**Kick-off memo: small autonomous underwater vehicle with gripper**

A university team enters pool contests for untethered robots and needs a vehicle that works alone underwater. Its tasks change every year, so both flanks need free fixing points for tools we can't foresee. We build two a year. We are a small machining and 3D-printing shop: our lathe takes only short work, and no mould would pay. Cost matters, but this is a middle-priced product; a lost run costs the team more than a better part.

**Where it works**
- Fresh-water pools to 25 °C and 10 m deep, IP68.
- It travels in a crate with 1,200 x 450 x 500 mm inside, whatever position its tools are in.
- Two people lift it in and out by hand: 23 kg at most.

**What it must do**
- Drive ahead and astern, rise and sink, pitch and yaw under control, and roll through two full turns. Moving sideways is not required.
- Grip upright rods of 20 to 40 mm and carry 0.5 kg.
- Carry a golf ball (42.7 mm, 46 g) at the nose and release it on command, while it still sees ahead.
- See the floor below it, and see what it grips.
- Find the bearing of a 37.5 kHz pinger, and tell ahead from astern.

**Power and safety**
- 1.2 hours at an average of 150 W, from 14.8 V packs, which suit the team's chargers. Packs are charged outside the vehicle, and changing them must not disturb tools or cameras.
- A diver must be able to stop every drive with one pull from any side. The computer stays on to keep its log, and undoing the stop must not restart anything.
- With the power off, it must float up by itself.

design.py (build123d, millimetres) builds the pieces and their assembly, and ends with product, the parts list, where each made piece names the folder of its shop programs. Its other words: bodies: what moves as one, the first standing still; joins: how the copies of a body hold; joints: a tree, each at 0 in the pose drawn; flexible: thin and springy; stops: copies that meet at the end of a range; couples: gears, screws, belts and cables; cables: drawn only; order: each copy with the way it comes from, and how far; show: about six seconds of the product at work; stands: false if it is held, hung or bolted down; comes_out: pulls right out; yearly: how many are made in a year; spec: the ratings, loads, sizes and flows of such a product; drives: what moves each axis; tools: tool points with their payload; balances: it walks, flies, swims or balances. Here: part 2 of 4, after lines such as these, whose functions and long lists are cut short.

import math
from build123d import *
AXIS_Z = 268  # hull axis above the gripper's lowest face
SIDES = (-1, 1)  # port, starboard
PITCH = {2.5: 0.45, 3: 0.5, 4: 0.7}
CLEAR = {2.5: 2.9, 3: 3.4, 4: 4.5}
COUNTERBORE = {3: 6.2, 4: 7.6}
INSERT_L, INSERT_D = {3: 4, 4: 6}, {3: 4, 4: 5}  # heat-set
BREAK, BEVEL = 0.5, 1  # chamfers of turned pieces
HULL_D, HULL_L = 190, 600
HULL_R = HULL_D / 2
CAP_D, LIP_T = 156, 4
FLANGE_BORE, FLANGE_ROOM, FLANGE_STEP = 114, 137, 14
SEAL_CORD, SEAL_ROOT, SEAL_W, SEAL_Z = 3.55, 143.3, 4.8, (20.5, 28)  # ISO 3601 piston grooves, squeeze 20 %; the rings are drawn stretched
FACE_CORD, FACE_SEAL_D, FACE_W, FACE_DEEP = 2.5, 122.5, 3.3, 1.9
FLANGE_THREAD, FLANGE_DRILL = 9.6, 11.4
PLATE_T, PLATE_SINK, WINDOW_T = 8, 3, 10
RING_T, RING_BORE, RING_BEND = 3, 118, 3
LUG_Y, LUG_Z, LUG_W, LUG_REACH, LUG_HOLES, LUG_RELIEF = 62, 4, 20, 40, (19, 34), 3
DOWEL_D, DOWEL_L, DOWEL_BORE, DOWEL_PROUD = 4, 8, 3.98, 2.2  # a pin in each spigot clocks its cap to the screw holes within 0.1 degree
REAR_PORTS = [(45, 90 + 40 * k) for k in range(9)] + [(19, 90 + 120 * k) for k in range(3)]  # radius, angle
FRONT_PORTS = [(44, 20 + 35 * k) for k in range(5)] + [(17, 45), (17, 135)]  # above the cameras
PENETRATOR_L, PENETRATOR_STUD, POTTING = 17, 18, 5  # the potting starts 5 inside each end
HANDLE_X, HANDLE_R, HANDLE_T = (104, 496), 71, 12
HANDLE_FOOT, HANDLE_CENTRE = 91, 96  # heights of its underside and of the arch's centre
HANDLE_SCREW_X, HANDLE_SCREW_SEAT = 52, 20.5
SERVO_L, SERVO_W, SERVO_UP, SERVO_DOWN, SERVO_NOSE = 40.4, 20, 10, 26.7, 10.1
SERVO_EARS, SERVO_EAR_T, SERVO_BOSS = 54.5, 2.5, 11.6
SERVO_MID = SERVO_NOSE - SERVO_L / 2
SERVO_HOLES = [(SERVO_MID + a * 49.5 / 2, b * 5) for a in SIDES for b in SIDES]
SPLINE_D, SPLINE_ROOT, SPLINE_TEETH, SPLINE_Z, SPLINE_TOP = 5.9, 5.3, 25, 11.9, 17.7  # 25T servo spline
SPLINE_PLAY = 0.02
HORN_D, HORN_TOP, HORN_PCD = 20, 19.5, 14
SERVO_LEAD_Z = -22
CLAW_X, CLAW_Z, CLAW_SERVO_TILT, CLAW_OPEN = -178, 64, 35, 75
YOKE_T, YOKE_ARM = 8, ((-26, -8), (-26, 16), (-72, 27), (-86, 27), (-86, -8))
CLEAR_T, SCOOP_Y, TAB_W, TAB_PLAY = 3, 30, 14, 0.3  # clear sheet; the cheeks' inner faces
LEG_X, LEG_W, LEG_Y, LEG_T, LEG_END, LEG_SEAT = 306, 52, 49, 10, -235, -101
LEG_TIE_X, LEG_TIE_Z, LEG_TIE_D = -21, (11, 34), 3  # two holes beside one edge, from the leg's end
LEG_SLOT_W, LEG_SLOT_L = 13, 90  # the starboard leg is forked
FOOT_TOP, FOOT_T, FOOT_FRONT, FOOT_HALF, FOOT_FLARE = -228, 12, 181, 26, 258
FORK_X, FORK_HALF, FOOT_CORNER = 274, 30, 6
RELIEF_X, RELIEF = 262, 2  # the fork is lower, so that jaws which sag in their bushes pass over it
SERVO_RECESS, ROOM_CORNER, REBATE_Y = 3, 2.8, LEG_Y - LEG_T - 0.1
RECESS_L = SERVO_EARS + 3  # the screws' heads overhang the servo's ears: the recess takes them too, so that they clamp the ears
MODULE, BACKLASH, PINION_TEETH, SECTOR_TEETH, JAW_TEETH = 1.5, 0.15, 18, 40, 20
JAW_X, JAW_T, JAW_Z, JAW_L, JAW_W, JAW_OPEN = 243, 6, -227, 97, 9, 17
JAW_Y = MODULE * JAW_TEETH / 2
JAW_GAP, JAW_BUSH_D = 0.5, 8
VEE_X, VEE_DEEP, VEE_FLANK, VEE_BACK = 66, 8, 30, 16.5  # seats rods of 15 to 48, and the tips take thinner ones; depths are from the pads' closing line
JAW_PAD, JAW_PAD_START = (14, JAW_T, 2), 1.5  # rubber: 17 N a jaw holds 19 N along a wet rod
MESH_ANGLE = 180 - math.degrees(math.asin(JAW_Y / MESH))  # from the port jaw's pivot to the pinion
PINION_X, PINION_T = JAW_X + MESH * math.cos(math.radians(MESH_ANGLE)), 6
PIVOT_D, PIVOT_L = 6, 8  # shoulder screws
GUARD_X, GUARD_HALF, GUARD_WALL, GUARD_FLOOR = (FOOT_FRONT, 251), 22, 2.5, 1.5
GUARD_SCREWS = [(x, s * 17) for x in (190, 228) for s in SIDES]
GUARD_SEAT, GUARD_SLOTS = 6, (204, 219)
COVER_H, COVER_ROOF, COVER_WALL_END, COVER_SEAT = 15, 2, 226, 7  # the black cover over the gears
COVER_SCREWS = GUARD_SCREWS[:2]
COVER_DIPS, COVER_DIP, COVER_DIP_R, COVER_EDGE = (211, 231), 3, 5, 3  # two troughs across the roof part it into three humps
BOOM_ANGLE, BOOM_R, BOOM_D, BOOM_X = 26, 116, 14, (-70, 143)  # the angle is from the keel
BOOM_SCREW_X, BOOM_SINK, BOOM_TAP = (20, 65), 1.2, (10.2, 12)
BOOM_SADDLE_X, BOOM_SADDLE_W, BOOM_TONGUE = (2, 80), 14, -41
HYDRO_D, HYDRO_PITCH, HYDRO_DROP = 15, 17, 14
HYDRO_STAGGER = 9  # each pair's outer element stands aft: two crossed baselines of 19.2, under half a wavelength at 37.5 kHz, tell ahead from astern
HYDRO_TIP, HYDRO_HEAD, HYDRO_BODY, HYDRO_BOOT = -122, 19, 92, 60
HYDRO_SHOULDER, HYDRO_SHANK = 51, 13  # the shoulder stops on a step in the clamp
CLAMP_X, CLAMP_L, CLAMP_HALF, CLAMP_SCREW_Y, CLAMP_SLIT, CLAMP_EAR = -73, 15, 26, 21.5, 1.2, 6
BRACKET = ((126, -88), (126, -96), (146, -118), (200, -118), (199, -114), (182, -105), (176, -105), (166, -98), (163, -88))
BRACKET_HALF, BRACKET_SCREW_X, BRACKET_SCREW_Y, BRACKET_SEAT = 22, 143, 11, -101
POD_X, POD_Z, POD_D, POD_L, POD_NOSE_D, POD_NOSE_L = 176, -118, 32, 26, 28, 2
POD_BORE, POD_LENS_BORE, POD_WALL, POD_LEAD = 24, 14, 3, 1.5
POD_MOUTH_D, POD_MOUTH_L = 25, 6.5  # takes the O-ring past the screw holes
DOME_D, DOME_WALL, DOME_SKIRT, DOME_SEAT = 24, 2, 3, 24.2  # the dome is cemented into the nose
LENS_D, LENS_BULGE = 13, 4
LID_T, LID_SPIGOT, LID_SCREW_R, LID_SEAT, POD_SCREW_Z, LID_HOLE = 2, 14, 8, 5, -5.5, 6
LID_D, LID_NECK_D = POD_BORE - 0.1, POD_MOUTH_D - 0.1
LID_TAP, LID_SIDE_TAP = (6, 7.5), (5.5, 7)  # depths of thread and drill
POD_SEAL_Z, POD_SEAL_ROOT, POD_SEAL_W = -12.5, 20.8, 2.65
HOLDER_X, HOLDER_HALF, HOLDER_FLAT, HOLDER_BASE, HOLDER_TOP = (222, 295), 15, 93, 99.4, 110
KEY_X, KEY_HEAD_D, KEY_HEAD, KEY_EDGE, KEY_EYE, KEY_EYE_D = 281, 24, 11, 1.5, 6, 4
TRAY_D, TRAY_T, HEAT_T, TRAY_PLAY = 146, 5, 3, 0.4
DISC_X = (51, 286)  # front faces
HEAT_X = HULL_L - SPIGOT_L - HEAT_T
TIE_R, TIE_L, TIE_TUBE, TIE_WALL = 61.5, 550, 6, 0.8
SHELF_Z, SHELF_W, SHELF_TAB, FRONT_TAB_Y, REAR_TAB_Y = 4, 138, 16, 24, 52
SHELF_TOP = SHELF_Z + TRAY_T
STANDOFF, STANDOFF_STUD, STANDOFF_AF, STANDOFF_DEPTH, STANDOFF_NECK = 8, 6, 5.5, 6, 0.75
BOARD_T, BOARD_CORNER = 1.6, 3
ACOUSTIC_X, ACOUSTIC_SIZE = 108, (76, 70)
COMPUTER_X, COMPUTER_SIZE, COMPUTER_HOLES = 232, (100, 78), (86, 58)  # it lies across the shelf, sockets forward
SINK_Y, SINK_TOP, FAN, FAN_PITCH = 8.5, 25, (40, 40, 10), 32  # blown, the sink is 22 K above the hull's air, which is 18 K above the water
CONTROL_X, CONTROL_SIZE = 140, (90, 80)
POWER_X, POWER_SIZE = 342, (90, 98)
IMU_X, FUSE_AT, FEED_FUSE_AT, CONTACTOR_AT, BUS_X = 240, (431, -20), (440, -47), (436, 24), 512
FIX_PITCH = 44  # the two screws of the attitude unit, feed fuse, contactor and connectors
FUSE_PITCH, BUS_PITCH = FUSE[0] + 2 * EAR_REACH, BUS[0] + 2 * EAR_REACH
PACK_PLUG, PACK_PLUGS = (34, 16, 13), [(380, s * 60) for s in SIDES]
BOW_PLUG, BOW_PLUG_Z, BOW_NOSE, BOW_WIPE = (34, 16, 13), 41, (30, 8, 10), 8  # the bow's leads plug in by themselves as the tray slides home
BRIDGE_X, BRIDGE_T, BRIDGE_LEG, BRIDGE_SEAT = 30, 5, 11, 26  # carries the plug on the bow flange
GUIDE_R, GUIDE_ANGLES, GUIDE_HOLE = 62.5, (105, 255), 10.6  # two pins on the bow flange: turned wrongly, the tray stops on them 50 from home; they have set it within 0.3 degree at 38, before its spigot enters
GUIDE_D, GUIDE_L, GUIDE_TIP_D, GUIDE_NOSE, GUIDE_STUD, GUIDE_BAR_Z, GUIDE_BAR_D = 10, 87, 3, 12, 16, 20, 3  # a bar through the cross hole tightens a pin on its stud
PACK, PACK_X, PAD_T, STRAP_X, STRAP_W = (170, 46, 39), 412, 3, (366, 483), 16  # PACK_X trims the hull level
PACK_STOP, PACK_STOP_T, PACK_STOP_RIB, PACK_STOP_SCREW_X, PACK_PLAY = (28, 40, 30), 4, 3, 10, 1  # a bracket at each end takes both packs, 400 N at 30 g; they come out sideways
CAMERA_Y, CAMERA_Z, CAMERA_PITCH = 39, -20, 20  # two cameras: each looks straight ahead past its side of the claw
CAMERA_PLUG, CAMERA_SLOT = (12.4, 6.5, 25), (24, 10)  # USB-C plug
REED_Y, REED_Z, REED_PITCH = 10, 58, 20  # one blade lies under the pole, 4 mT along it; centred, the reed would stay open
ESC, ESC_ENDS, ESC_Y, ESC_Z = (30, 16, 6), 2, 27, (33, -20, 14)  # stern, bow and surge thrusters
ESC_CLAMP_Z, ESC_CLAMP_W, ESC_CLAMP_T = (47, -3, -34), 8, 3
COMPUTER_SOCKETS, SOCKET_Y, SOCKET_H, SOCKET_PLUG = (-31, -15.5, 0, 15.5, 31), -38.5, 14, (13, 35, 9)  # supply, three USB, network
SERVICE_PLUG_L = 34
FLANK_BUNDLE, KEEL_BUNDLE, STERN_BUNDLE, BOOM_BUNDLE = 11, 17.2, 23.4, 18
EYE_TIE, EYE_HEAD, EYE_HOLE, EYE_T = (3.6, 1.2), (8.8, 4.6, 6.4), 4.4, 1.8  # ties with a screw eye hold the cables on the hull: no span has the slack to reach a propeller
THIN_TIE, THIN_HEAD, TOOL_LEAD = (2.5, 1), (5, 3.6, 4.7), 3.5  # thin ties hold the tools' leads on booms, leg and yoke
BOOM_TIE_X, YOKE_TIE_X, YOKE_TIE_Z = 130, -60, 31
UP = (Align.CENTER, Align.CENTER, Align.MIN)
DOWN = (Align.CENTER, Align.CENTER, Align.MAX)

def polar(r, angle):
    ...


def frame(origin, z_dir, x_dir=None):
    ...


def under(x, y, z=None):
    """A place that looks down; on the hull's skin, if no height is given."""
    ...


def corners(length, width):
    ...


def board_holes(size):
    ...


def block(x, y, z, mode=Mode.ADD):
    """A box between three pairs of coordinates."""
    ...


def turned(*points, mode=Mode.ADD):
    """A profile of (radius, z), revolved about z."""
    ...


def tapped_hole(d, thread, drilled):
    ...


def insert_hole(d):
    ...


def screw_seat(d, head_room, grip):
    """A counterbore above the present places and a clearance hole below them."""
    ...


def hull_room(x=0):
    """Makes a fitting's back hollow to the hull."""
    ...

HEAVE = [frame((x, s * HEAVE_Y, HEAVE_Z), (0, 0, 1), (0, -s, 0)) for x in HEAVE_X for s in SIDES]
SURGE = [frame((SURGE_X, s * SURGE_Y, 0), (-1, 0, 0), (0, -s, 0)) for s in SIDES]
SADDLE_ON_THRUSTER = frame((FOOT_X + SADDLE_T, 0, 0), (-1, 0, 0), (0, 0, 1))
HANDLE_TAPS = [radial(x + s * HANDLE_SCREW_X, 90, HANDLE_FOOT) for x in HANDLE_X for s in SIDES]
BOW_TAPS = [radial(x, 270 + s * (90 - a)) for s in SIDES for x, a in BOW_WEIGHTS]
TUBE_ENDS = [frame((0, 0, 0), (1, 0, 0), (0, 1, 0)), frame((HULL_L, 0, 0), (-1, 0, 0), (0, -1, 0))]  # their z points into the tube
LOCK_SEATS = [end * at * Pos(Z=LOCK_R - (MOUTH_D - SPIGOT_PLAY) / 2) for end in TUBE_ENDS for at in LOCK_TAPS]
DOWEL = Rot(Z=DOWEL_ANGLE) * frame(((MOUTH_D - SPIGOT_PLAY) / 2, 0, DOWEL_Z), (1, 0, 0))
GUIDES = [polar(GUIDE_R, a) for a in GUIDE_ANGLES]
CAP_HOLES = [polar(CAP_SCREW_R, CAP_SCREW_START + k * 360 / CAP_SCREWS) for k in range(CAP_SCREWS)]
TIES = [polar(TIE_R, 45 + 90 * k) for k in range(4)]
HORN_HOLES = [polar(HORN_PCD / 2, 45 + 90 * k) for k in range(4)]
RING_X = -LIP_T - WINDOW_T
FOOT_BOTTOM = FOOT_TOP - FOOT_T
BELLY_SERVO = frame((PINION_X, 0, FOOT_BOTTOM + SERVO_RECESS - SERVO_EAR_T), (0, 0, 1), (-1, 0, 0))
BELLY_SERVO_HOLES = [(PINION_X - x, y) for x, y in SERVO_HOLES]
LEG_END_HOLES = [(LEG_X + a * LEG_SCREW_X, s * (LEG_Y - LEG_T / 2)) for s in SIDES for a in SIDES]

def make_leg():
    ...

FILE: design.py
def make_forked_leg():
    plain = make_leg()
    with BuildPart() as leg:
        add(plain)
        block((-LEG_SLOT_W / 2, LEG_SLOT_W / 2), (0, LEG_Y), (LEG_END, LEG_END + LEG_SLOT_L), Mode.SUBTRACT)
    return leg.part


def foot_outline():
    end, wide = LEG_X + LEG_W / 2, LEG_X - LEG_W / 2
    half = [(FOOT_FRONT, FOOT_HALF), (FOOT_FLARE, FOOT_HALF), (wide - 3, LEG_Y), (end + 2, LEG_Y), (end + 2, FORK_HALF), (FORK_X, FORK_HALF)]
    with BuildSketch() as outline:
        Polygon(*[(x, -y) for x, y in half], *half[::-1], align=None)
        fillet(outline.vertices(), FOOT_CORNER + 0.5)
    return outline.sketch


def servo_room(length):
    with BuildSketch() as room:
        with Locations((PINION_X - SERVO_MID, 0)):
            RectangleRounded(length + 0.6, SERVO_W + 2 * ROOM_CORNER, ROOM_CORNER)
    return room.sketch


def make_gripper_foot():
    outline, window, recess = foot_outline(), servo_room(SERVO_L), servo_room(RECESS_L)
    with BuildPart() as foot:
        extrude(outline.moved(Pos(Z=FOOT_BOTTOM)), amount=FOOT_T)
        block((RELIEF_X, HULL_L), (-HULL_R, HULL_R), (FOOT_TOP - RELIEF, 0), Mode.SUBTRACT)
        for s in SIDES:  # rebates for the legs
            block((FOOT_FLARE, HULL_L), (s * REBATE_Y, s * HULL_R), (LEG_END, 0), Mode.SUBTRACT)
        extrude(window.moved(Pos(Z=FOOT_BOTTOM)), amount=FOOT_T, mode=Mode.SUBTRACT)
        extrude(recess.moved(Pos(Z=FOOT_BOTTOM)), amount=SERVO_RECESS, mode=Mode.SUBTRACT)
        with Locations(Pos(Z=FOOT_TOP)):
            with Locations(*BELLY_SERVO_HOLES, *[(JAW_X, s * JAW_Y) for s in SIDES]):
                Hole(2, FOOT_T)
            with Locations(*GUARD_SCREWS):
                Hole(1.5, FOOT_T)
            with Locations(*LEG_END_HOLES):
                Hole(CLEAR[4] / 2, FOOT_T)
    return foot.part


def tooth_gaps(teeth, angles, round_root=True):
    """The gaps between involute teeth of 20 degrees, at those angles."""
    involute = lambda a: math.tan(a) - a
    pitch = MODULE * teeth / 2
    base, root = pitch * math.cos(math.radians(20)), pitch - 1.25 * MODULE
    half = lambda r: math.degrees(math.pi / 2 / teeth + BACKLASH / 2 / pitch - involute(math.radians(20)) + involute(math.acos(min(base / r, 1))))
    radii = (max(base, root + 0.8), pitch, pitch + MODULE + 0.3)
    with BuildSketch() as gap:
        with BuildLine():
            for s in SIDES:
                ThreePointArc(*[polar(r, s * half(r)) for r in radii])
            low = [polar(radii[0], s * half(radii[0])) for s in SIDES]
            if round_root:
                ThreePointArc(low[0], (root, 0), low[1])
            else:
                Polyline(low[0], (root, low[0][1] * 0.85), (root, low[1][1] * 0.85), low[1])
            Line(*[polar(radii[2], s * half(radii[2])) for s in SIDES])
        make_face()
    return [gap.sketch.rotate(Axis.Z, a) for a in angles]


def jaw_outline(side):
    """A jaw about its pivot; side -1 is the port jaw, which carries the sector."""
    tip, pad, slope = JAW_Y + MODULE, JAW_PAD[2], math.radians(VEE_FLANK)
    behind = lambda x, depth: (x, side * (depth + JAW_GAP - JAW_Y))
    apex = VEE_DEEP + pad / math.cos(slope)
    mouth = (apex - pad) / math.tan(slope)
    step, sector_step = 360 / JAW_TEETH, 360 / SECTOR_TEETH
    gaps = tooth_gaps(JAW_TEETH, [90 + step * k for k in range(-1, 3)] if side < 0 else [270 + step * (k - 0.5) for k in range(-2, 3)])
    if side < 0:
        gaps += tooth_gaps(SECTOR_TEETH, [MESH_ANGLE + sector_step * k for k in range(-1, 4)])
    with BuildSketch() as jaw:
        Circle(tip)
        Polygon((0, -side * 7), (30, -side * 7), behind(44, pad), behind(VEE_X - mouth, pad), behind(VEE_X, apex), behind(VEE_X + mouth, pad), behind(JAW_L, pad),
                behind(JAW_L, JAW_W - 3), behind(JAW_L - 6, JAW_W), behind(VEE_X + 2, VEE_BACK), (0, side * 11), align=None)
        fillet(jaw.vertices().sort_by_distance(behind(VEE_X, apex))[0], 2.6)
        if side < 0:
            first, last, reach = MESH_ANGLE - 1.7 * sector_step, MESH_ANGLE + 3.7 * sector_step, MODULE * (SECTOR_TEETH / 2 + 1)
            with BuildLine():
                CenterArc((0, 0), reach, first, last - first)
                Polyline(polar(reach, last), polar(10, last + 30), (0, 0), polar(reach, first))
            make_face()
        fillet([v for v in jaw.vertices() if abs(math.hypot(v.X, v.Y) - tip) < 0.01 and abs(v.Y) > 0.01], 2.6)
        add(gaps, mode=Mode.SUBTRACT)
    return jaw.sketch


def make_jaw(side):
    outline = jaw_outline(side)
    with BuildPart() as jaw:
        extrude(outline, amount=JAW_T, dir=(0, 0, 1))
        Hole(JAW_BUSH_D / 2)
    return jaw.part


def make_drive_jaw():
    return make_jaw(-1)


def make_idler_jaw():
    return make_jaw(1)


def make_jaw_pad():
    with BuildPart() as pad:
        Box(*JAW_PAD, align=UP)
    return pad.part


def jaw_pads(side):
    """Where the pads' gripping faces lie on a jaw: on both flanks of the vee, and at the tip."""
    along, across = polar(JAW_PAD_START + JAW_PAD[0] / 2, VEE_FLANK)
    places = [(VEE_X + s * along, VEE_DEEP - across, s * VEE_FLANK) for s in SIDES] + [(JAW_L - BREAK - JAW_PAD[0] / 2, 0, 0)]
    return [frame((x, side * (depth + JAW_GAP - JAW_Y), JAW_T / 2), (polar(1, lean)[1], side * polar(1, lean)[0], 0), (polar(1, lean)[0], -side * polar(1, lean)[1], 0)) for x, depth, lean in places]


def spline(play=0):
    return [polar((SPLINE_ROOT if k % 2 else SPLINE_D) / 2 + play, k * 180 / SPLINE_TEETH) for k in range(2 * SPLINE_TEETH)]


def make_pinion():
    gaps = tooth_gaps(PINION_TEETH, [(k + 0.5) * 360 / PINION_TEETH for k in range(PINION_TEETH)], False)
    with BuildPart() as pinion:
        with BuildSketch():
            Circle(MODULE * (PINION_TEETH / 2 + 1))
            add(gaps, mode=Mode.SUBTRACT)
            Polygon(*spline(SPLINE_PLAY), align=None, mode=Mode.SUBTRACT)
        extrude(amount=PINION_T)
    return pinion.part


def make_servo_guard():
    middle, length, bottom = sum(GUARD_X) / 2, GUARD_X[1] - GUARD_X[0], -AXIS_Z
    with BuildPart() as guard:
        with BuildSketch(Plane.XY.offset(bottom)):
            with Locations((middle, 0)):
                RectangleRounded(length, 2 * GUARD_HALF, 5)
        extrude(amount=FOOT_BOTTOM - bottom)
        with BuildSketch(Plane.XY.offset(bottom + GUARD_FLOOR)):
            with Locations((middle, 0)):
                RectangleRounded(length - 2 * GUARD_WALL + 2, 2 * (GUARD_HALF - GUARD_WALL), 3)
            with Locations(*GUARD_SCREWS):
                Circle(4.9, mode=Mode.SUBTRACT)
        extrude(amount=AXIS_Z, mode=Mode.SUBTRACT)
        with Locations(*[under(x, y, FOOT_BOTTOM - GUARD_SEAT) for x, y in GUARD_SCREWS]):
            screw_seat(3, AXIS_Z, GUARD_SEAT)
        with BuildSketch(Plane.XZ):  # drain slots
            with Locations(*[(x, (bottom + FOOT_BOTTOM) / 2) for x in GUARD_SLOTS]):
                SlotOverall(20, 7, rotation=90)
        extrude(amount=GUARD_HALF, both=True, mode=Mode.SUBTRACT)
        block((GUARD_X[1] - 8, GUARD_X[1]), (-3.5, 3.5), (bottom + GUARD_FLOOR, 0), Mode.SUBTRACT)  # the servo's cable leaves here
    return guard.part


def make_gear_cover():
    roof, middle, length = FOOT_TOP + COVER_H - COVER_ROOF, (FOOT_FRONT + RELIEF_X) / 2, RELIEF_X - FOOT_FRONT
    with BuildPart() as cover:
        with BuildSketch(Plane.XY.offset(FOOT_TOP)):
            with Locations((middle, 0)):
                RectangleRounded(length, 2 * FOOT_HALF, FOOT_CORNER + 0.5)
        extrude(amount=COVER_H)
        with BuildSketch(Plane.XY.offset(roof)):
            with Locations((middle, 0)):
                RectangleRounded(length - 2 * GUARD_WALL, 2 * (FOOT_HALF - GUARD_WALL), 4)
            with Locations(*[(x - 2, y + math.copysign(2, y)) for x, y in COVER_SCREWS]):
                RectangleRounded(13.8, 13.8, 4.9, mode=Mode.SUBTRACT)
        extrude(amount=-COVER_H, mode=Mode.SUBTRACT)
        block((COVER_WALL_END, HULL_L), (-HULL_R, HULL_R), (FOOT_TOP, roof), Mode.SUBTRACT)  # open aft, for the jaws
        for x in COVER_DIPS:  # the roof is thicker under each trough
            block((x - COVER_DIP_R, x + COVER_DIP_R), (-FOOT_HALF, FOOT_HALF), (roof - COVER_DIP, roof))
        with BuildSketch(Plane.XZ):
            with Locations(*[(x, FOOT_TOP + COVER_H - COVER_DIP + COVER_DIP_R) for x in COVER_DIPS]):
                Circle(COVER_DIP_R)
            with Locations((FOOT_FRONT, FOOT_TOP + COVER_H)):  # bevelled brow
                RegularPolygon(COVER_EDGE, 4)
        extrude(amount=FOOT_HALF, both=True, mode=Mode.SUBTRACT)
        with Locations(*[(x, y, FOOT_TOP + COVER_SEAT) for x, y in COVER_SCREWS]):
            screw_seat(3, COVER_H, COVER_SEAT)
    return cover.part


# ---------------------------------------------------------------- hydrophones and downward camera


BOOM_END = frame((BOOM_X[0], 0, 0), (-1, 0, 0))


def make_boom():
    with BuildPart() as boom:
        with BuildSketch(Plane.YZ.offset(BOOM_X[0])):
            Circle(BOOM_D / 2)
        extrude(amount=BOOM_X[1] - BOOM_X[0])
        with Locations(*[(x, 0, BOOM_D / 2 - BOOM_SINK) for x in BOOM_SCREW_X]):
            screw_seat(4, BOOM_D, BOOM_D)
        with Locations(BOOM_END):
            tapped_hole(4, *BOOM_TAP)
    return boom.part


def make_boom_saddle():
    top = BOOM_R - BOOM_D / 2 + 2
    with BuildPart() as saddle:
        with BuildSketch(Plane.XZ):
            Polygon((BOOM_SADDLE_X[0], HULL_R - 2), (BOOM_SADDLE_X[1] - 8, HULL_R - 2), (BOOM_SADDLE_X[1], top - 6), (BOOM_SADDLE_X[1], top), (BOOM_TONGUE, top), (BOOM_TONGUE, top - 6), (BOOM_SADDLE_X[0] - 12, top - 8), align=None)
        extrude(amount=BOOM_SADDLE_W / 2, both=True)
        hull_room()
        with Locations((0, 0, BOOM_R)):
            Cylinder(BOOM_D / 2, HULL_L, rotation=(0, 90, 0), mode=Mode.SUBTRACT)
        with Locations(*[(x, 0, BOOM_R) for x in BOOM_SCREW_X]):
            Hole(CLEAR[4] / 2, HULL_R)
    return saddle.part


CLAMP_SEATS = [frame((s * CLAMP_SCREW_Y, -CLAMP_EAR, CLAMP_L / 2), (0, -1, 0)) for s in SIDES]


def make_clamp(outboard):
    """outboard: the side of x on which the element stands aft."""
    low, side = -HYDRO_D / 2 - 2.5, CLAMP_SCREW_Y - 3.3
    half = [(side - 4.5, low), (side, -CLAMP_EAR), (CLAMP_HALF, -CLAMP_EAR), (CLAMP_HALF, 10), (BOOM_D / 2 + 1, HYDRO_DROP + BOOM_D / 2 + 3.5)]
    with BuildPart() as clamp:
        with BuildSketch() as section:
            Polygon(*half, *[(-x, y) for x, y in half[::-1]], align=None)
            fillet(section.vertices().filter_by_position(Axis.Y, 5, 50), 4)
            with Locations(*[(s * HYDRO_PITCH / 2, 0) for s in SIDES]):
                Circle(HYDRO_SHANK / 2 + 0.05, mode=Mode.SUBTRACT)
            with Locations(*[(s * CLAMP_SCREW_Y, 0) for s in SIDES]):
                Rectangle(2 * CLAMP_SCREW_Y - HYDRO_PITCH, CLAMP_SLIT, mode=Mode.SUBTRACT)
        extrude(amount=CLAMP_L)
        for s in SIDES:  # steps for the shoulders
            with Locations((s * HYDRO_PITCH / 2, 0)):
                Cylinder(HYDRO_D / 2 + 0.15, HYDRO_TIP + HYDRO_SHOULDER - CLAMP_X + HYDRO_STAGGER * (s == outboard), align=UP, mode=Mode.SUBTRACT)
        with Locations((0, HYDRO_DROP, CLAMP_L)):
            CounterSinkHole(BOOM_D / 2 + 0.1, BOOM_D / 2 + 0.4, CLAMP_X + CLAMP_L - BOOM_X[0], 90)
            Hole(CLEAR[4] / 2)
        with Locations(*CLAMP_SEATS):
            Hole(CLEAR[3] / 2, CLAMP_EAR)
            Hole(1.15, CLAMP_EAR + 8)
    return clamp.part


def make_port_hydrophone_clamp():
    return make_clamp(-1)


def make_starboard_hydrophone_clamp():
    return make_clamp(1)


def make_hydrophone_head():
    with BuildPart() as head:
        Cylinder(HYDRO_D / 2 - 0.5, HYDRO_HEAD, align=UP)
        fillet(head.edges().group_by(Axis.Z)[0], 3)
    return head.part


def make_hydrophone_body():
    with BuildPart() as body:
        turned((0, HYDRO_HEAD), (HYDRO_D / 2, HYDRO_HEAD), (HYDRO_D / 2, HYDRO_SHOULDER), (HYDRO_SHANK / 2, HYDRO_SHOULDER), (HYDRO_SHANK / 2, HYDRO_BODY),
               (3, HYDRO_BODY + HYDRO_BOOT), (0, HYDRO_BODY + HYDRO_BOOT))
    return body.part


def make_camera_bracket():
    with BuildPart() as bracket:
        with BuildSketch(Plane.XZ):
            Polygon(*BRACKET, align=None)
        extrude(amount=BRACKET_HALF, both=True)
        hull_room()
        with Locations(*[under(BRACKET_SCREW_X, s * BRACKET_SCREW_Y, BRACKET_SEAT) for s in SIDES]):
            screw_seat(4, 30, 10)
        with Locations(*[(POD_X + s * LID_SCREW_R, 0, POD_Z + LID_SEAT) for s in SIDES]):
            screw_seat(3, 30, LID_SEAT)
        for s in SIDES:  # the counterbores open forward and aft
            block((BRACKET[0][0], BRACKET_SCREW_X), [s * BRACKET_SCREW_Y + t * COUNTERBORE[4] / 2 for t in SIDES], (POD_Z, BRACKET_SEAT), Mode.SUBTRACT)
        block((POD_X - LID_SCREW_R, HULL_L), (-COUNTERBORE[3] / 2, COUNTERBORE[3] / 2), (POD_Z + LID_SEAT, 0), Mode.SUBTRACT)
        block((POD_X - 3, POD_X + 3), (0, BRACKET_HALF), (POD_Z + LID_SEAT, 0), Mode.SUBTRACT)  # the camera's cable leaves to starboard
        block((POD_X - 3, POD_X + 3), (-2.5, 6), (POD_Z, 0), Mode.SUBTRACT)
    return bracket.part


POD_SEATS = [frame((0, s * POD_D / 2, POD_SCREW_Z), (0, s, 0)) for s in SIDES]
LID_SIDE_TAPS = [at * Pos(Z=(LID_NECK_D - POD_D) / 2) for at in POD_SEATS]


def make_camera_pod():
    r, bore, end, mouth = POD_D / 2, POD_BORE / 2, -POD_L - POD_NOSE_L, -LID_T - POD_MOUTH_L
    with BuildPart() as pod:
        turned((POD_MOUTH_D / 2, -LID_T), (r, -LID_T), (r, BEVEL - POD_L), (r - BEVEL, -POD_L), (POD_NOSE_D / 2, -POD_L), (POD_NOSE_D / 2, end), (DOME_SEAT / 2, end),
               (DOME_SEAT / 2, -POD_L), (POD_LENS_BORE / 2, -POD_L), (POD_LENS_BORE / 2, POD_WALL - POD_L), (bore, POD_WALL - POD_L), (bore, mouth - POD_LEAD), (POD_MOUTH_D / 2, mouth))
        with Locations(*POD_SEATS):
            Hole(CLEAR[3] / 2, r - bore + 1)
    return pod.part


def make_pod_dome():
    with BuildPart() as dome:
        for r, mode in ((DOME_D / 2, Mode.ADD), (DOME_D / 2 - DOME_WALL, Mode.SUBTRACT)):
            with BuildSketch(Plane.XZ):
                with BuildLine():
                    Polyline((0, -DOME_SKIRT - r), (0, 0), (r, 0), (r, -DOME_SKIRT))
                    RadiusArc((r, -DOME_SKIRT), (0, -DOME_SKIRT - r), r)
                make_face()
            revolve(axis=Axis.Z, mode=mode)
    return dome.part


def make_pod_lid():
    r, end, neck = LID_D / 2, -LID_T - LID_SPIGOT, -LID_T - POD_MOUTH_L
    with BuildPart() as lid:
        turned((LID_HOLE / 2, 0), (POD_D / 2, 0), (POD_D / 2, -LID_T), (LID_NECK_D / 2, -LID_T), (LID_NECK_D / 2, neck), (r, neck - BREAK), (r, end + BREAK), (r - BREAK, end), (LID_HOLE / 2, end))
        with BuildSketch(Plane.XZ):
            with Locations((POD_SEAL_ROOT / 2, POD_SEAL_Z)):
                Rectangle(3, POD_SEAL_W, align=(Align.MIN, Align.CENTER))
        revolve(axis=Axis.Z, mode=Mode.SUBTRACT)
        with Locations(*[(s * LID_SCREW_R, 0) for s in SIDES]):
            tapped_hole(3, *LID_TAP)
        with Locations(*LID_SIDE_TAPS):
            tapped_hole(3, *LID_SIDE_TAP)
    return lid.part


def make_pod_camera():
    top, step, pupil = -LID_T - LID_SPIGOT, POD_WALL - POD_L, -POD_L - DOME_SKIRT
    with BuildPart() as camera:
        with BuildSketch(Plane.XZ):
            with BuildLine():
                Polyline((0, pupil - LENS_BULGE), (0, top), (POD_BORE / 2 - 0.2, top), (POD_BORE / 2 - 0.2, step), (LENS_D / 2, step), (LENS_D / 2, pupil))
                TangentArc((0, pupil - LENS_BULGE), (LENS_D / 2, pupil), tangent=(1, 0))
            make_face()
        revolve(axis=Axis.Z)
    return camera.part


# ---------------------------------------------------------------- tray

CAMERAS = [(s * CAMERA_Y, CAMERA_Z) for s in SIDES]
CAMERA_HOLES = [(y + a, z + b) for y, z in CAMERAS for a, b in corners(CAMERA_PITCH, CAMERA_PITCH)]
REED_HOLES = [(REED_Y + s * REED_PITCH / 2, REED_Z) for s in SIDES]
ESC_CLAMP_HOLES = [(s * ESC_Y, z) for s in SIDES for z in ESC_CLAMP_Z]
LEAK_HOLE = (0, -58)
BOW_PLUG_HOLES = [(s * FIX_PITCH / 2, BOW_PLUG_Z) for s in SIDES]
FRONT_SHELF = (DISC_X[0] + TRAY_T, DISC_X[1])
REAR_SHELF = (DISC_X[1] + TRAY_T, HEAT_X)
ACOUSTIC_POSTS = [(ACOUSTIC_X + x, y) for x, y in board_holes(ACOUSTIC_SIZE)]
COMPUTER_POSTS = [(COMPUTER_X + x, y) for x, y in corners(*COMPUTER_HOLES[::-1])]
FAN_HOLES = corners(FAN_PITCH, FAN_PITCH)
CONTROL_POSTS = [(CONTROL_X + x, y) for x, y in board_holes(CONTROL_SIZE)]
POWER_POSTS = [(POWER_X + x, y) for x, y in board_holes(POWER_SIZE)]
IMU_HOLES = [(IMU_X, s * FIX_PITCH / 2) for s in SIDES]
POWER_HOLES = ([(x + s * FIX_PITCH / 2, y) for x, y in (FEED_FUSE_AT, CONTACTOR_AT, *PACK_PLUGS) for s in SIDES]
               + [(FUSE_AT[0] + s * FUSE_PITCH / 2, FUSE_AT[1]) for s in SIDES] + [(BUS_X, s * BUS_PITCH / 2) for s in SIDES])
FRONT_SHELF_HOLES = ACOUSTIC_POSTS + COMPUTER_POSTS + CONTROL_POSTS + IMU_HOLES
PACK_STOPS = [under(PACK_X + s * (PACK[0] / 2 + PACK_PLAY), 0, 0) * Rot(Z=90 - 90 * s) for s in SIDES]  # their x points away from the packs
PACK_STOP_HOLES = [(PACK_STOP_SCREW_X, s * (PACK_STOP[1] - PACK_STOP_RIB) / 4) for s in SIDES]
PACK_STOP_SEATS = [at * Pos(*p) for at in PACK_STOPS for p in PACK_STOP_HOLES]
REAR_SHELF_HOLES = POWER_POSTS + POWER_HOLES + [(at.position.X, at.position.Y) for at in PACK_STOP_SEATS]
STRAP_Y = PACK[1] + 1


def tray_slots(ys):
    with Locations(*[(s * y, SHELF_Z + TRAY_T / 2) for y in ys for s in SIDES]):
        Rectangle(SHELF_TAB + TRAY_PLAY, TRAY_T + TRAY_PLAY, mode=Mode.SUBTRACT)
    with Locations(*TIES):
        Circle(CLEAR[4] / 2, mode=Mode.SUBTRACT)


def disc_face(tabs, inserts):
    with BuildSketch() as face:
        Circle(TRAY_D / 2)
        tray_slots(tabs)
        with Locations((0, 32)):  # windows for the cables and the air
            RectangleRounded(34, 34, 3, mode=Mode.SUBTRACT)
        with Locations(*[(s * 43, 24) for s in SIDES]):
            RectangleRounded(34, 18, 6, mode=Mode.SUBTRACT)
        with Locations(*inserts):
            Circle(INSERT_D[3] / 2, mode=Mode.SUBTRACT)
    return face.sketch


def make_tray_disc():
    face = disc_face((FRONT_TAB_Y, REAR_TAB_Y), (*REED_HOLES, LEAK_HOLE))
    with BuildPart() as disc:
        with BuildSketch():
            add(face)
            with Locations(*[(s * 40, -18) for s in SIDES]):
                RectangleRounded(38, 32, 8, mode=Mode.SUBTRACT)
            with Locations((0, -26)):
                RectangleRounded(28, 44, 8, mode=Mode.SUBTRACT)
        extrude(amount=TRAY_T)
    return disc.part


def make_camera_disc():
    face = disc_face((FRONT_TAB_Y,), BOW_PLUG_HOLES)
    with BuildPart() as disc:
        with BuildSketch():
            add(face)
            with Locations((0, -26)):
                RectangleRounded(42, 46, 8, mode=Mode.SUBTRACT)
            with Locations(*GUIDES):
                Circle(GUIDE_HOLE / 2, mode=Mode.SUBTRACT)
            with Locations(*CAMERAS):
                RectangleRounded(*CAMERA_SLOT, 3, mode=Mode.SUBTRACT)
            with Locations(*CAMERA_HOLES):
                Circle(1.8, mode=Mode.SUBTRACT)
        extrude(amount=TRAY_T)
    return disc.part


def make_plug_bridge():
    with BuildPart() as bridge:
        with BuildSketch(Plane.XY.offset(BRIDGE_X)):
            with Locations((0, TIES[0][1])):
                SlotCenterToCenter(2 * TIES[0][0], BRIDGE_LEG)
            with Locations((0, BOW_PLUG_Z)):
                RectangleRounded(FIX_PITCH + 12, 22, 5)
                RectangleRounded(BOW_PLUG[0], 12, 2, mode=Mode.SUBTRACT)
        extrude(amount=-BRIDGE_T)
        with Locations(*[(x, y, FLANGE_STEP) for x, y in TIES[:2]]):
            Cylinder(BRIDGE_LEG / 2, BRIDGE_X - BRIDGE_T - FLANGE_STEP, align=UP)
        with Locations(*[(x, y, BRIDGE_SEAT) for x, y in TIES[:2]]):
            screw_seat(4, BRIDGE_X, BRIDGE_X)
        with Locations(*[(x, y, BRIDGE_X) for x, y in BOW_PLUG_HOLES]):
            insert_hole(3)
    return bridge.part


def make_guide_pin():
    r = GUIDE_D / 2
    with BuildPart() as pin:
        turned((0, 0), (r, 0), (r, GUIDE_L - GUIDE_NOSE), (GUIDE_TIP_D / 2, GUIDE_L), (0, GUIDE_L))
        with Locations(under(0, 0, 0)):
            tapped_hole(4, FLANGE_THREAD, FLANGE_DRILL)
        with Locations(Location((0, 0, GUIDE_BAR_Z), (0, 90, 0))):
            Hole(GUIDE_BAR_D / 2)
    return pin.part

def make_pack_stop():
    length, width, height = PACK_STOP
    bay = (width - 3 * PACK_STOP_RIB) / 2
    with BuildPart() as stop:
        with BuildSketch(Plane.XZ):
            Polygon((0, 0), (length, 0), (length, PACK_STOP_T), (PACK_STOP_T, height), (0, height), align=None)
        extrude(amount=width / 2, both=True)
        for _, y in PACK_STOP_HOLES:  # two bays between three ribs
            block((PACK_STOP_T, length), (y - bay / 2, y + bay / 2), (PACK_STOP_T, height), Mode.SUBTRACT)
        with Locations(*PACK_STOP_HOLES):
            Hole(CLEAR[3] / 2)
    return stop.part


def make_heat_plate():
    with BuildPart() as plate:
        with BuildSketch():
            Circle(TRAY_D / 2)
            tray_slots((REAR_TAB_Y,))
            with Locations((0, 14)):  # windows for the cables
                RectangleRounded(20, 92, 6, mode=Mode.SUBTRACT)
            with Locations(*[(s * 53, 25) for s in SIDES]):
                RectangleRounded(12, 18, 5, mode=Mode.SUBTRACT)
            with Locations((0, -46)):
                SlotOverall(44, 14, mode=Mode.SUBTRACT)
            with Locations(*ESC_CLAMP_HOLES):
                Circle(1.5, mode=Mode.SUBTRACT)
        extrude(amount=HEAT_T)
    return plate.part


def make_shelf(span, tab_y, tab_aft, inserts, windows, slots=()):
    with BuildPart() as shelf:
        with BuildSketch():
            with Locations((sum(span) / 2, 0)):
                Rectangle(span[1] - span[0] - TRAY_PLAY, SHELF_W)
            with Locations(*[((sum(span) - TRAY_T + tab_aft) / 2, s * tab_y) for s in SIDES]):
                Rectangle(span[1] - span[0] + TRAY_T + tab_aft - TRAY_PLAY, SHELF_TAB)
            for x, y, length, width in windows:
                with Locations((x, y)):
                    RectangleRounded(length, width, 5, mode=Mode.SUBTRACT)
            for at in slots:
                with Locations(at):
                    Rectangle(STRAP_W + 2, TRAY_T, mode=Mode.SUBTRACT)
            with Locations(*inserts):
                Circle(INSERT_D[3] / 2, mode=Mode.SUBTRACT)
        extrude(amount=TRAY_T)
    return shelf.part


def make_front_shelf():
    windows = [(ACOUSTIC_X + 14, 0, 96, 44), (205, 0, 36, 44)] + [(x, s * y, 96, w) for x, y, w in ((116, 53, 22), (226, 56.5, 15)) for s in SIDES]
    return make_shelf(FRONT_SHELF, FRONT_TAB_Y, TRAY_T, FRONT_SHELF_HOLES, windows)


def make_rear_shelf():
    windows = [(HEAT_X - 10, 0, 36, 30)] + [(323, s * 57.5, 44, 15) for s in SIDES]
    return make_shelf(REAR_SHELF, REAR_TAB_Y, HEAT_T, REAR_SHELF_HOLES, windows, [(x, s * (STRAP_Y + 1)) for x in STRAP_X for s in SIDES])


def make_pack_pad():
    with BuildPart() as pad:
        with BuildSketch():
            RectangleRounded(PACK[0], 2 * STRAP_Y - 1, 4)
            with Locations(*[(x - PACK_X, y) for x, y in POWER_POSTS[2:]]):  # notches for the standoffs' studs
                Rectangle(8, 8, mode=Mode.SUBTRACT)
        extrude(amount=PAD_T)
    return pad.part


def make_front_tie_tube():
    return make_sleeve(TIE_TUBE - 2 * TIE_WALL, TIE_TUBE, FRONT_SHELF[1] - FRONT_SHELF[0])


def make_rear_tie_tube():
    return make_sleeve(TIE_TUBE - 2 * TIE_WALL, TIE_TUBE, REAR_SHELF[1] - REAR_SHELF[0])


def make_esc_clamp():
    with BuildPart() as clamp:
        with BuildSketch(Plane.XY.offset(ESC[2] + ESC_CLAMP_T)):
            with Locations((0, (ESC_CLAMP_Z[0] + ESC_CLAMP_Z[-1]) / 2)):
                RectangleRounded(ESC_CLAMP_W, ESC_CLAMP_Z[0] - ESC_CLAMP_Z[-1] + 9, 2)
        extrude(amount=0.4 - ESC[2] - ESC_CLAMP_T)  # stands 0.4 off the plate, so that it presses the controllers
        with Locations(*[(0, z) for z in ESC_Z]):
            Box(ESC[0], ESC[1] + 0.4, ESC[2], align=UP, mode=Mode.SUBTRACT)
        with Locations(*[(0, z) for z in ESC_CLAMP_Z]):
            Hole(CLEAR[3] / 2)
    return clamp.part


def make_board(size):
    with BuildPart() as board:
        with BuildSketch():
            RectangleRounded(*size, BOARD_CORNER)
            with Locations(*board_holes(size)):
                Circle(1.6, mode=Mode.SUBTRACT)
        extrude(amount=BOARD_T)
    return board.part


def make_power_board():
    return make_board(POWER_SIZE)


def make_control_board():
    return make_board(CONTROL_SIZE)


def make_acoustic_board():
    return make_board(ACOUSTIC_SIZE)


# ---------------------------------------------------------------- bought units


def make_servo_case():
    with BuildPart() as case:
        with BuildSketch(Plane.XY.offset(-SERVO_DOWN)):
            with Locations((SERVO_MID, 0)):
                RectangleRounded(SERVO_L, SERVO_W, 2)
        extrude(amount=SERVO_DOWN + SERVO_UP)
        with BuildSketch():
            with Locations((SERVO_MID, 0)):
                RectangleRounded(SERVO_EARS, SERVO_W, 2)
            with Locations(*SERVO_HOLES):
                Circle(2.2, mode=Mode.SUBTRACT)
        extrude(amount=SERVO_EAR_T)
        Cylinder(6.5, SERVO_BOSS, align=UP)  # holds the shaft seal
        with Locations(frame((SERVO_NOSE - SERVO_L, 0, SERVO_LEAD_Z), (-1, 0, 0))):
            Cylinder(3.2, 4, align=UP)  # cable gland
        with Locations((0, 0, SERVO_BOSS)):
            Hole(4.05, 8)
    return case.part


def make_servo_output():
    with BuildPart() as output:
        with Locations((0, 0, SPLINE_Z)):
            Cylinder(4, SPLINE_Z - SERVO_BOSS + 7.95, align=DOWN)
        with BuildSketch(Plane.XY.offset(SPLINE_Z)):
            Polygon(*spline(), align=None)
        extrude(amount=SPLINE_TOP - SPLINE_Z)
        with Locations((0, 0, SPLINE_TOP)):
            Hole(1.5, 8)
    return output.part


def make_servo_horn():
    with BuildPart() as horn:
        turned((0, SPLINE_Z + 1), (4.6, SPLINE_Z + 1), (4.6, HORN_TOP - 4), (HORN_D / 2, HORN_TOP - 4), (HORN_D / 2, HORN_TOP), (0, HORN_TOP))
        with BuildSketch(Plane.XY.offset(SPLINE_TOP)):
            Polygon(*spline(SPLINE_PLAY), align=None)
        extrude(amount=-SPLINE_TOP, mode=Mode.SUBTRACT)
        Hole(1.6)
        with Locations(*HORN_HOLES):
            Hole(1.5)
    return horn.part


def bulkhead_body():
    """Hexagon, M10 x 1 stud and O-ring groove, as every fitting in the caps has them."""
    with BuildSketch() as hexagon:
        RegularPolygon(8, 6, major_radius=False)
    extrude(hexagon.sketch, amount=7)
    Cylinder(5, PENETRATOR_STUD, align=DOWN)
    turned((5.5, 0), (7.5, 0), (7.5, 1.15), (5.5, 1.15), mode=Mode.SUBTRACT)
    with Locations((0, 0, -PENETRATOR_STUD)):
        Hole(2.8, POTTING)


def make_penetrator():
    with BuildPart() as penetrator:
        bulkhead_body()
        turned((0, 7), (6.8, 7), (6.8, PENETRATOR_L - 1.5), (5.5, PENETRATOR_L), (0, PENETRATOR_L))
        with Locations((0, 0, PENETRATOR_L)):
            Hole(2.8, POTTING)
    return penetrator.part


def make_fitting(d, length):
    with BuildPart() as fitting:
        bulkhead_body()
        turned((0, 7), (d / 2, 7), (d / 2, length - 1.5), (d / 2 - 1.5, length), (0, length))
    return fitting.part


def make_boxed_unit(length, width, height, pitch=FIX_PITCH, ear=3):
    """A unit with a screw ear at both ends."""
    with BuildPart() as unit:
        with BuildSketch():
            RectangleRounded(length, width, 2)
        extrude(amount=height)
        with BuildSketch():
            SlotCenterToCenter(pitch, 9)
            with Locations(*[(s * pitch / 2, 0) for s in SIDES]):
                Circle(CLEAR[3] / 2, mode=Mode.SUBTRACT)
        extrude(amount=ear)
    return unit.part


def make_bow_connector():
    body = make_boxed_unit(*BOW_PLUG)
    with BuildPart() as socket:
        add(body)
        with Locations((0, 0, BOW_PLUG[2])):
            Box(BOW_NOSE[0] + 0.4, BOW_NOSE[1] + 0.4, BOW_NOSE[2], align=DOWN, mode=Mode.SUBTRACT)
        chamfer(socket.faces().sort_by(Axis.Z)[-1].inner_wires()[0].edges(), 1.2)
    return socket.part


def make_bow_plug():
    shoulder = DISC_X[0] - BOW_PLUG[2] + BOW_WIPE - BOW_NOSE[2] - BRIDGE_X
    body = make_boxed_unit(*BOW_PLUG[:2], shoulder)
    with BuildPart() as plug:
        add(body)
        with Locations((0, 0, shoulder)):
            Box(*BOW_NOSE, align=UP)
        chamfer(plug.edges().group_by(Axis.Z)[-1], 1.8)
    return plug.part


def make_computer():
    with BuildPart() as computer:
        with BuildSketch():
            RectangleRounded(*COMPUTER_SIZE, 3)
            with Locations(*corners(*COMPUTER_HOLES)):
                Circle(1.6, mode=Mode.SUBTRACT)
        extrude(amount=BOARD_T)
        block((-35, 35), (-14, 31), (BOARD_T, 8))  # processor module
        block((-29, 29), (-11, 28), (8, 12))
        with Locations(*[(0, -10 + 4.1 * k, 12) for k in range(10)]):  # its heat sink, with four posts for the fan
            Box(58, 1.2, SINK_TOP - 12, align=UP)
        with Locations(*[(x, SINK_Y + y, SINK_TOP) for x, y in FAN_HOLES]):
            Box(7, 7, SINK_TOP - 12, align=DOWN)
            Hole(1.5, 8)
        with Locations(*[(x, SOCKET_Y, BOARD_T + SOCKET_H / 2) for x in COMPUTER_SOCKETS]):  # the sockets, each with its plug in
            Box(14, 19, SOCKET_H, align=(Align.CENTER, Align.MIN, Align.CENTER))
            Box(*SOCKET_PLUG, align=(Align.CENTER, Align.MAX, Align.CENTER))
    return computer.part


def make_fan():
    with BuildPart() as fan:
        with BuildSketch():
            RectangleRounded(*FAN[:2], 3)
            Circle(FAN[0] / 2 - 1.2, mode=Mode.SUBTRACT)
            Circle(10)
            with PolarLocations(14.5, 4):
                Rectangle(10, 2)
            with Locations(*FAN_HOLES):
                Circle(CLEAR[3] / 2, mode=Mode.SUBTRACT)
        extrude(amount=FAN[2])
    return fan.part


def make_front_camera():
    with BuildPart() as camera:
        with BuildSketch():
            RectangleRounded(29, 29, 3)
        extrude(amount=26)
        turned((0, 26), (9, 26), (9, 44), (11, 44), (11, 52), (9, 52), (7, 50), (0, 50))
        Box(*CAMERA_PLUG, align=DOWN)  # its plug
        with Locations(*corners(CAMERA_PITCH, CAMERA_PITCH)):
            Hole(1.5, 7)
    return camera.part


def make_reed_contact():
    with BuildPart() as reed:
        block((-15, 15), (-4, 4), (0, 3))
        block((-15, 15), (4, 10), (0, 6))
        with Locations(*[(s * REED_PITCH / 2, 0) for s in SIDES]):
            Hole(CLEAR[3] / 2)
    return reed.part


def make_leak_probe():
    with BuildPart() as probe:
        block((-8, 8), (-11, 4), (0, 3))
        Hole(CLEAR[3] / 2)
    return probe.part


def make_speed_controller():
    with BuildPart() as controller:
        with BuildSketch():
            RectangleRounded(*ESC[:2], 2)
        extrude(amount=ESC[2] + ESC_ENDS)
        with Locations((0, 0, ESC[2])):  # lower between the capacitor and the motor pads
            Box(ESC_CLAMP_W + 0.4, ESC[1], ESC_ENDS, align=UP, mode=Mode.SUBTRACT)
    return controller.part


def make_service_plug():
    with BuildPart() as service:
        turned((0, 0), (4, 0), (7.5, 9), (7.5, SERVICE_PLUG_L - 3), (5.5, SERVICE_PLUG_L), (0, SERVICE_PLUG_L))
        Hole(2.6, SERVICE_PLUG_L - 3)
    return service.part


def make_cable_tie(bundle):
    with BuildPart() as tie:
        Cylinder(bundle / 2 + 1.3, 4.8)
        with Locations((bundle / 2, 0)):
            Box(5.6, 8, 7.9, align=(Align.MIN, Align.CENTER, Align.CENTER))
        Hole(bundle / 2)
    return tie.part


def eye_bundle(bundle):
    """Where the bundle's axis lies, beside and above the seat of a tie's screw eye."""
    return bundle / 2 + EYE_HEAD[1] + EYE_HOLE, (bundle + EYE_TIE[1] + EYE_HEAD[2]) / 2


def make_eye_tie(bundle):
    (width, thick), (y, z), r = EYE_TIE, eye_bundle(bundle), bundle / 2
    with BuildPart() as tie:
        with BuildSketch():
            Circle(EYE_HOLE)
            Rectangle(1.4 * EYE_HOLE, EYE_HOLE + 1, align=(Align.CENTER, Align.MIN))
            Circle(EYE_HOLE / 2, mode=Mode.SUBTRACT)
        extrude(amount=EYE_T)
        with Locations((0, EYE_HOLE)):
            Box(*EYE_HEAD, align=(Align.CENTER, Align.MIN, Align.MIN))
        with BuildSketch(Plane.YZ):  # the strap leaves the head and comes back into it
            with Locations((y, z)):
                for reach, mode in ((r + thick, Mode.ADD), (r, Mode.SUBTRACT)):
                    Circle(reach, mode=mode)
                    Rectangle(reach, reach, align=Align.MAX, mode=mode)
        extrude(amount=width / 2, both=True)
    return tie.part


def thin_tie(inside, head):
    """A strap round an outline, with its head on the outline's side toward +x or -x."""
    with BuildPart() as tie:
        with BuildSketch():
            add(inside)
            offset(amount=THIN_TIE[1])
            add(inside, mode=Mode.SUBTRACT)
        extrude(amount=THIN_TIE[0] / 2, both=True)
        with Locations((head[0] + math.copysign(THIN_HEAD[1] / 2 + BREAK, head[0]), head[1])):
            Box(THIN_HEAD[1], THIN_HEAD[0], THIN_HEAD[2])
    return tie.part


def make_boom_tie():
    with BuildSketch() as inside:
        Circle(BOOM_BUNDLE / 2)
    return thin_tie(inside.sketch, (BOOM_BUNDLE / 2, 0))


def make_leg_tie():
    """From the hole round the leg's front edge, with the lead on the leg's outer face."""
    front, hole = -LEG_W / 2 - LEG_TIE_X, -THIN_TIE[1] / 2
    with BuildSketch() as inside:
        with Locations((front, -LEG_T)):
            Rectangle(hole - front, LEG_T + TOOL_LEAD, align=Align.MIN)
    return thin_tie(inside.sketch, (front, -LEG_T / 2))


def make_yoke_tie():
    """Round the yoke's arm and the bundle on its upper edge."""
    r, low = FLANK_BUNDLE / 2, YOKE_ARM[0][1] - YOKE_TIE_Z
    with BuildSketch() as inside:
        with BuildLine():
            Polyline((-r, 0), (-YOKE_T / 2, low), (YOKE_T / 2, low), (r, 0))
            ThreePointArc((r, 0), (0, r), (-r, 0))
        make_face()
    return thin_tie(inside.sketch, (-(r + YOKE_T / 2) / 2, low / 2))


def make_slab(length, width, height, corner=2):
    with BuildPart() as slab:
        with BuildSketch():
            RectangleRounded(length, width, corner)
        extrude(amount=height)
    return slab.part


def make_pack_strap():
    height = PACK[2] + PAD_T + TRAY_T
    with BuildPart() as strap:
        with BuildSketch(Plane.YZ):
            with Locations((0, SHELF_TOP - height / 2)):
                RectangleRounded(2 * STRAP_Y + 1, height + 2, 1.2)
                Rectangle(2 * STRAP_Y - 1, height, mode=Mode.SUBTRACT)
        extrude(amount=STRAP_W / 2, both=True)
    return strap.part


# ---------------------------------------------------------------- standard parts


def hexagon_socket(across, z, depth):
    with BuildSketch(Plane.XY.offset(z)) as socket:
        RegularPolygon(across / 2, 6, major_radius=False)
    extrude(socket.sketch, amount=-depth, mode=Mode.SUBTRACT)


def shank(d, length):
    return [(0, -length), (0.39 * d, -length), (d / 2, 0.12 * d - length)]


def make_cap_screw(d, length):  # ISO 4762
    head, key = {3: (5.5, 2.5), 4: (7, 3)}[d]
    with BuildPart() as screw:
        turned(*shank(d, length), (d / 2, 0), (head / 2, 0), (head / 2, 0.9 * d), (head / 2 - 0.1 * d, d), (0, d))
        hexagon_socket(key, d, 0.55 * d)
    return screw.part


def make_button_screw(d, length):  # ISO 7380
    head, high, key = {3: (5.7, 1.65, 2), 4: (7.6, 2.2, 2.5)}[d]
    with BuildPart() as screw:
        turned(*shank(d, length), (d / 2, 0), (head / 2, 0), (head / 2, 0.15 * high), (0.455 * head, 0.4 * high), (0.22 * head, high), (0, high))
        hexagon_socket(key, high, 0.6 * high)
    return screw.part


def make_countersunk_screw(length):  # ISO 10642 M3
    with BuildPart() as screw:
        turned(*shank(3, length), (1.5, -1.86), (3.36, 0), (0, 0))
        hexagon_socket(2, 0, 1.3)
    return screw.part


def make_tapping_screw(d, length):  # pan head, for plastics
    with BuildPart() as screw:
        turned((0, -length), (0.1 * d, -length), (d / 2, 0.8 * d - length), (d / 2, 0), (0.95 * d, 0), (0.95 * d, 0.48 * d), (0.63 * d, 0.83 * d), (0, 0.83 * d))
        with Locations((0, 0, 0.83 * d)):
            for turn in (0, 90):
                Box(d, 0.2 * d, 0.9 * d, rotation=(0, 0, turn), mode=Mode.SUBTRACT)
    return screw.part


def make_set_screw(d, length):  # ISO 4026
    with BuildPart() as screw:
        turned(*shank(d, length), (d / 2, 0), (0, 0))
        hexagon_socket(d / 2, 0, 0.4 * d)
    return screw.part


def make_dowel():  # ISO 2338
    with BuildPart() as dowel:
        Cylinder(DOWEL_D / 2, DOWEL_L, align=UP)
        chamfer(dowel.edges().filter_by(GeomType.CIRCLE), DOWEL_D / 10)
    return dowel.part


def make_shoulder_screw():
    with BuildPart() as screw:
        turned(*shank(4, 6), (2, 0), (PIVOT_D / 2 - 0.02, 0), (PIVOT_D / 2 - 0.02, PIVOT_L), (5, PIVOT_L), (5, PIVOT_L + 4), (4.5, PIVOT_L + 4.5), (0, PIVOT_L + 4.5))
        hexagon_socket(3, PIVOT_L + 4.5, 2.5)
    return screw.part


def make_nut(d, across, height, collar=0):
    with BuildPart() as nut:
        with BuildSketch():
            RegularPolygon(across / 2, 6, major_radius=False)
        extrude(amount=height)
        if collar:
            Cylinder(0.47 * across, height + collar, align=UP)
        Hole(d / 2)
    return nut.part


def make_standoff():
    with BuildPart() as standoff:
        Cylinder(0.59 * STANDOFF_AF, STANDOFF, align=UP)
        chamfer(standoff.edges().filter_by(GeomType.CIRCLE), 0.08 * STANDOFF_AF)
        with BuildSketch():
            RegularPolygon(STANDOFF_AF / 2, 6, major_radius=False, rotation=30)
        extrude(amount=STANDOFF, mode=Mode.INTERSECT)
        with Locations((0, 0, STANDOFF)):
            Cylinder(1.5, STANDOFF_DEPTH, align=DOWN, mode=Mode.SUBTRACT)
        Cylinder(1.5 - 0.65 * PITCH[3], STANDOFF_NECK, align=DOWN)
        with Locations((0, 0, -STANDOFF_NECK)):
            Cylinder(1.5, STANDOFF_STUD - STANDOFF_NECK, align=DOWN)
        chamfer(standoff.edges().group_by(Axis.Z)[0], 0.6 * PITCH[3])
    return standoff.part


def make_sleeve(bore, d, length, align=UP):
    with BuildPart() as sleeve:
        Cylinder(d / 2, length, align=align)
        if bore:
            Hole(bore / 2)
    return sleeve.part


def make_insert(d):
    return make_sleeve(d, INSERT_D[d], INSERT_L[d], DOWN)


def make_flanged_bush(bore, d, flange, thick):  # as pressed into its H7 seat; it is sold oversize
    with BuildPart() as bush:
        r = bore / 2 + 0.025
        turned((r, thick - 6), (d / 2 - 0.2, thick - 6), (d / 2, thick - 5.5), (d / 2, 0), (flange / 2, 0), (flange / 2, thick), (r, thick))
    return bush.part


def make_o_ring(bore, cord):
    with BuildPart() as ring:
        Torus((bore + cord) / 2, cord / 2)
    return ring.part


# ---------------------------------------------------------------- where each copy goes

HULL = Pos(Z=AXIS_Z)
FLIP = Rot(X=180)


def aft(x, y=0, z=0):
    """A place whose z points aft and whose y points up."""
    return HULL * frame((x, y, z), (1, 0, 0), (0, 1, 0))


def forward(x, y=0, z=0):
    return HULL * frame((x, y, z), (-1, 0, 0), (0, -1, 0))


def on(places, *offsets):
    """Each offset on each place."""
    return [at * (p if isinstance(p, Location) else Pos(*p)) for at in places for p in offsets]


def lifted(places, z):
    return [HULL * at * Pos(Z=z) for at in places]


THRUSTER_NAMES = ["port bow", "starboard bow", "port stern", "starboard stern", "port surge", "starboard surge"]
THRUSTERS = [HULL * at for at in HEAVE + SURGE]
MOTORS = [at * Rot(Z=turn) for at, turn in zip(THRUSTERS, (180, 0, 180, 0, 0, 180))]  # cables aft, or down on the surge pair
RIGHT_HAND, LEFT_HAND = (0, 3, 4), (1, 2, 5)
SADDLES = on(THRUSTERS, SADDLE_ON_THRUSTER)
FLANGES = [HULL * end for end in TUBE_ENDS]
PLATE, WINDOW, RING = aft(HULL_L + LIP_T), forward(-LIP_T), forward(RING_X)
REAR_FITTINGS = on([PLATE], *[(*polar(*p), PLATE_T) for p in REAR_PORTS])
FRONT_FITTINGS = on([WINDOW], *[(*polar(*p), WINDOW_T) for p in FRONT_PORTS])
THRUSTER_PORTS, SERVICE_PORT = (1, 8, 3, 6, 2, 7), 4
FITTINGS = REAR_FITTINGS + FRONT_FITTINGS
KEY = HULL * Pos(KEY_X, 0, HOLDER_TOP)
CHEEK_AT = lambda y: HULL * frame((CLAW_X, y, CLAW_Z), (0, -1, 0), (1, 0, 0))
CLAW_OUTPUT = CHEEK_AT(HORN_TOP - SCOOP_Y)
WALL_AT = lambda wall: CHEEK_AT(0) * Pos(wall[0]) * Rot(Z=wall[2]) * Rot(X=-90) * Pos(Z=-CLEAR_T / 2)
BELLY_OUTPUT = HULL * Pos(BELLY_SERVO.position) * Rot(Z=MESH_ANGLE + 180)
JAWS = [HULL * Pos(JAW_X, s * JAW_Y, JAW_Z) for s in SIDES]
BOOM_Y, BOOM_Z = polar(BOOM_R, 270 + BOOM_ANGLE)
HYDRO_Z = BOOM_Z - HYDRO_DROP
HYDROPHONES = [aft(HYDRO_TIP + HYDRO_STAGGER * (s == t), s * BOOM_Y + t * HYDRO_PITCH / 2, HYDRO_Z) for s in SIDES for t in SIDES]
CLAMPS = [aft(CLAMP_X, s * BOOM_Y, HYDRO_Z) for s in SIDES]
POD = HULL * Pos(POD_X, 0, POD_Z)
ON_SHELF, UNDER_SHELF = HULL * Pos(Z=SHELF_TOP), HULL * Pos(Z=SHELF_Z)
STANDOFFS = on([ON_SHELF], *ACOUSTIC_POSTS, *COMPUTER_POSTS, *POWER_POSTS) + on([UNDER_SHELF], *[under(x, y, 0) for x, y in CONTROL_POSTS])
UNIT_SEATS = (on([ON_SHELF], *POWER_HOLES) + on([UNDER_SHELF], *[under(x, y, 0) for x, y in IMU_HOLES])
              + [forward(x, y, z) for x, holes in zip(DISC_X, (BOW_PLUG_HOLES, (*REED_HOLES, LEAK_HOLE))) for y, z in holes] + [aft(BRIDGE_X, y, z) for y, z in BOW_PLUG_HOLES])
BOARDS = {"acoustic": ON_SHELF * Pos(ACOUSTIC_X, 0, STANDOFF), "power": ON_SHELF * Pos(POWER_X, 0, STANDOFF), "control": UNDER_SHELF * under(CONTROL_X, 0, -STANDOFF)}
COMPUTER = ON_SHELF * Pos(COMPUTER_X, 0, STANDOFF) * Rot(Z=-90)
FAN_SEAT = COMPUTER * Pos(0, SINK_Y, SINK_TOP)
SERVICE_PLUG = HULL * frame((636, 0, -101), (1, 0, 0.45))
HEAT_FACE, EAR = aft(HEAT_X + HEAT_T), 3
LEGS = [HULL * Pos(X=LEG_X) * Rot(Z=turn) for turn in (180, 0)]
BOOM_TIE_Z, YOKE_TIE_Y = BOOM_Z - (BOOM_BUNDLE - BOOM_D) / 2, LUG_Y + YOKE_T / 2

AT = {
    "Hull tube": [HULL],
    "Cap flange": FLANGES,
    "Hull O-ring": on(FLANGES, *[(0, 0, z) for z in SEAL_Z]),
    "Face O-ring": on(FLANGES, (0, 0, FACE_DEEP / 2 - LIP_T)),
    "Flange screw": lifted(LOCK_SEATS, 0),
    "Flange dowel": on(FLANGES, DOWEL * Pos(Z=DOWEL_PROUD - DOWEL_L)),
    "Rear plate": [PLATE],
    "Rear plate screw": on([PLATE], *[(x, y, PLATE_T - PLATE_SINK) for x, y in CAP_HOLES]),
    "Window": [WINDOW],
    "Window ring": [RING],
    "Window screw": on([RING], *[(x, y, RING_T) for x, y in CAP_HOLES]),
    "Cable penetrator": [REAR_FITTINGS[k] for k in (*THRUSTER_PORTS, SERVICE_PORT)] + FRONT_FITTINGS,
    "Power switch": [REAR_FITTINGS[0]],
    "Vent plug": [REAR_FITTINGS[9]],
    "Depth sensor": [REAR_FITTINGS[10]],
    "Relief valve": [REAR_FITTINGS[11]],
    "Blank plug": [REAR_FITTINGS[5]],
    "Penetrator O-ring": on(FITTINGS, (0, 0, 0.58)),
    "Penetrator nut": on(REAR_FITTINGS, Pos(Z=-PLATE_T) * FLIP) + on(FRONT_FITTINGS, Pos(Z=-WINDOW_T) * FLIP),
    "Handle": [HULL * frame((x, 0, HANDLE_FOOT), (0, -1, 0), (1, 0, 0)) for x in HANDLE_X],
    "Handle screw": lifted(HANDLE_TAPS, HANDLE_SCREW_SEAT),
    "Bow weight": lifted(BOW_TAPS, 0),
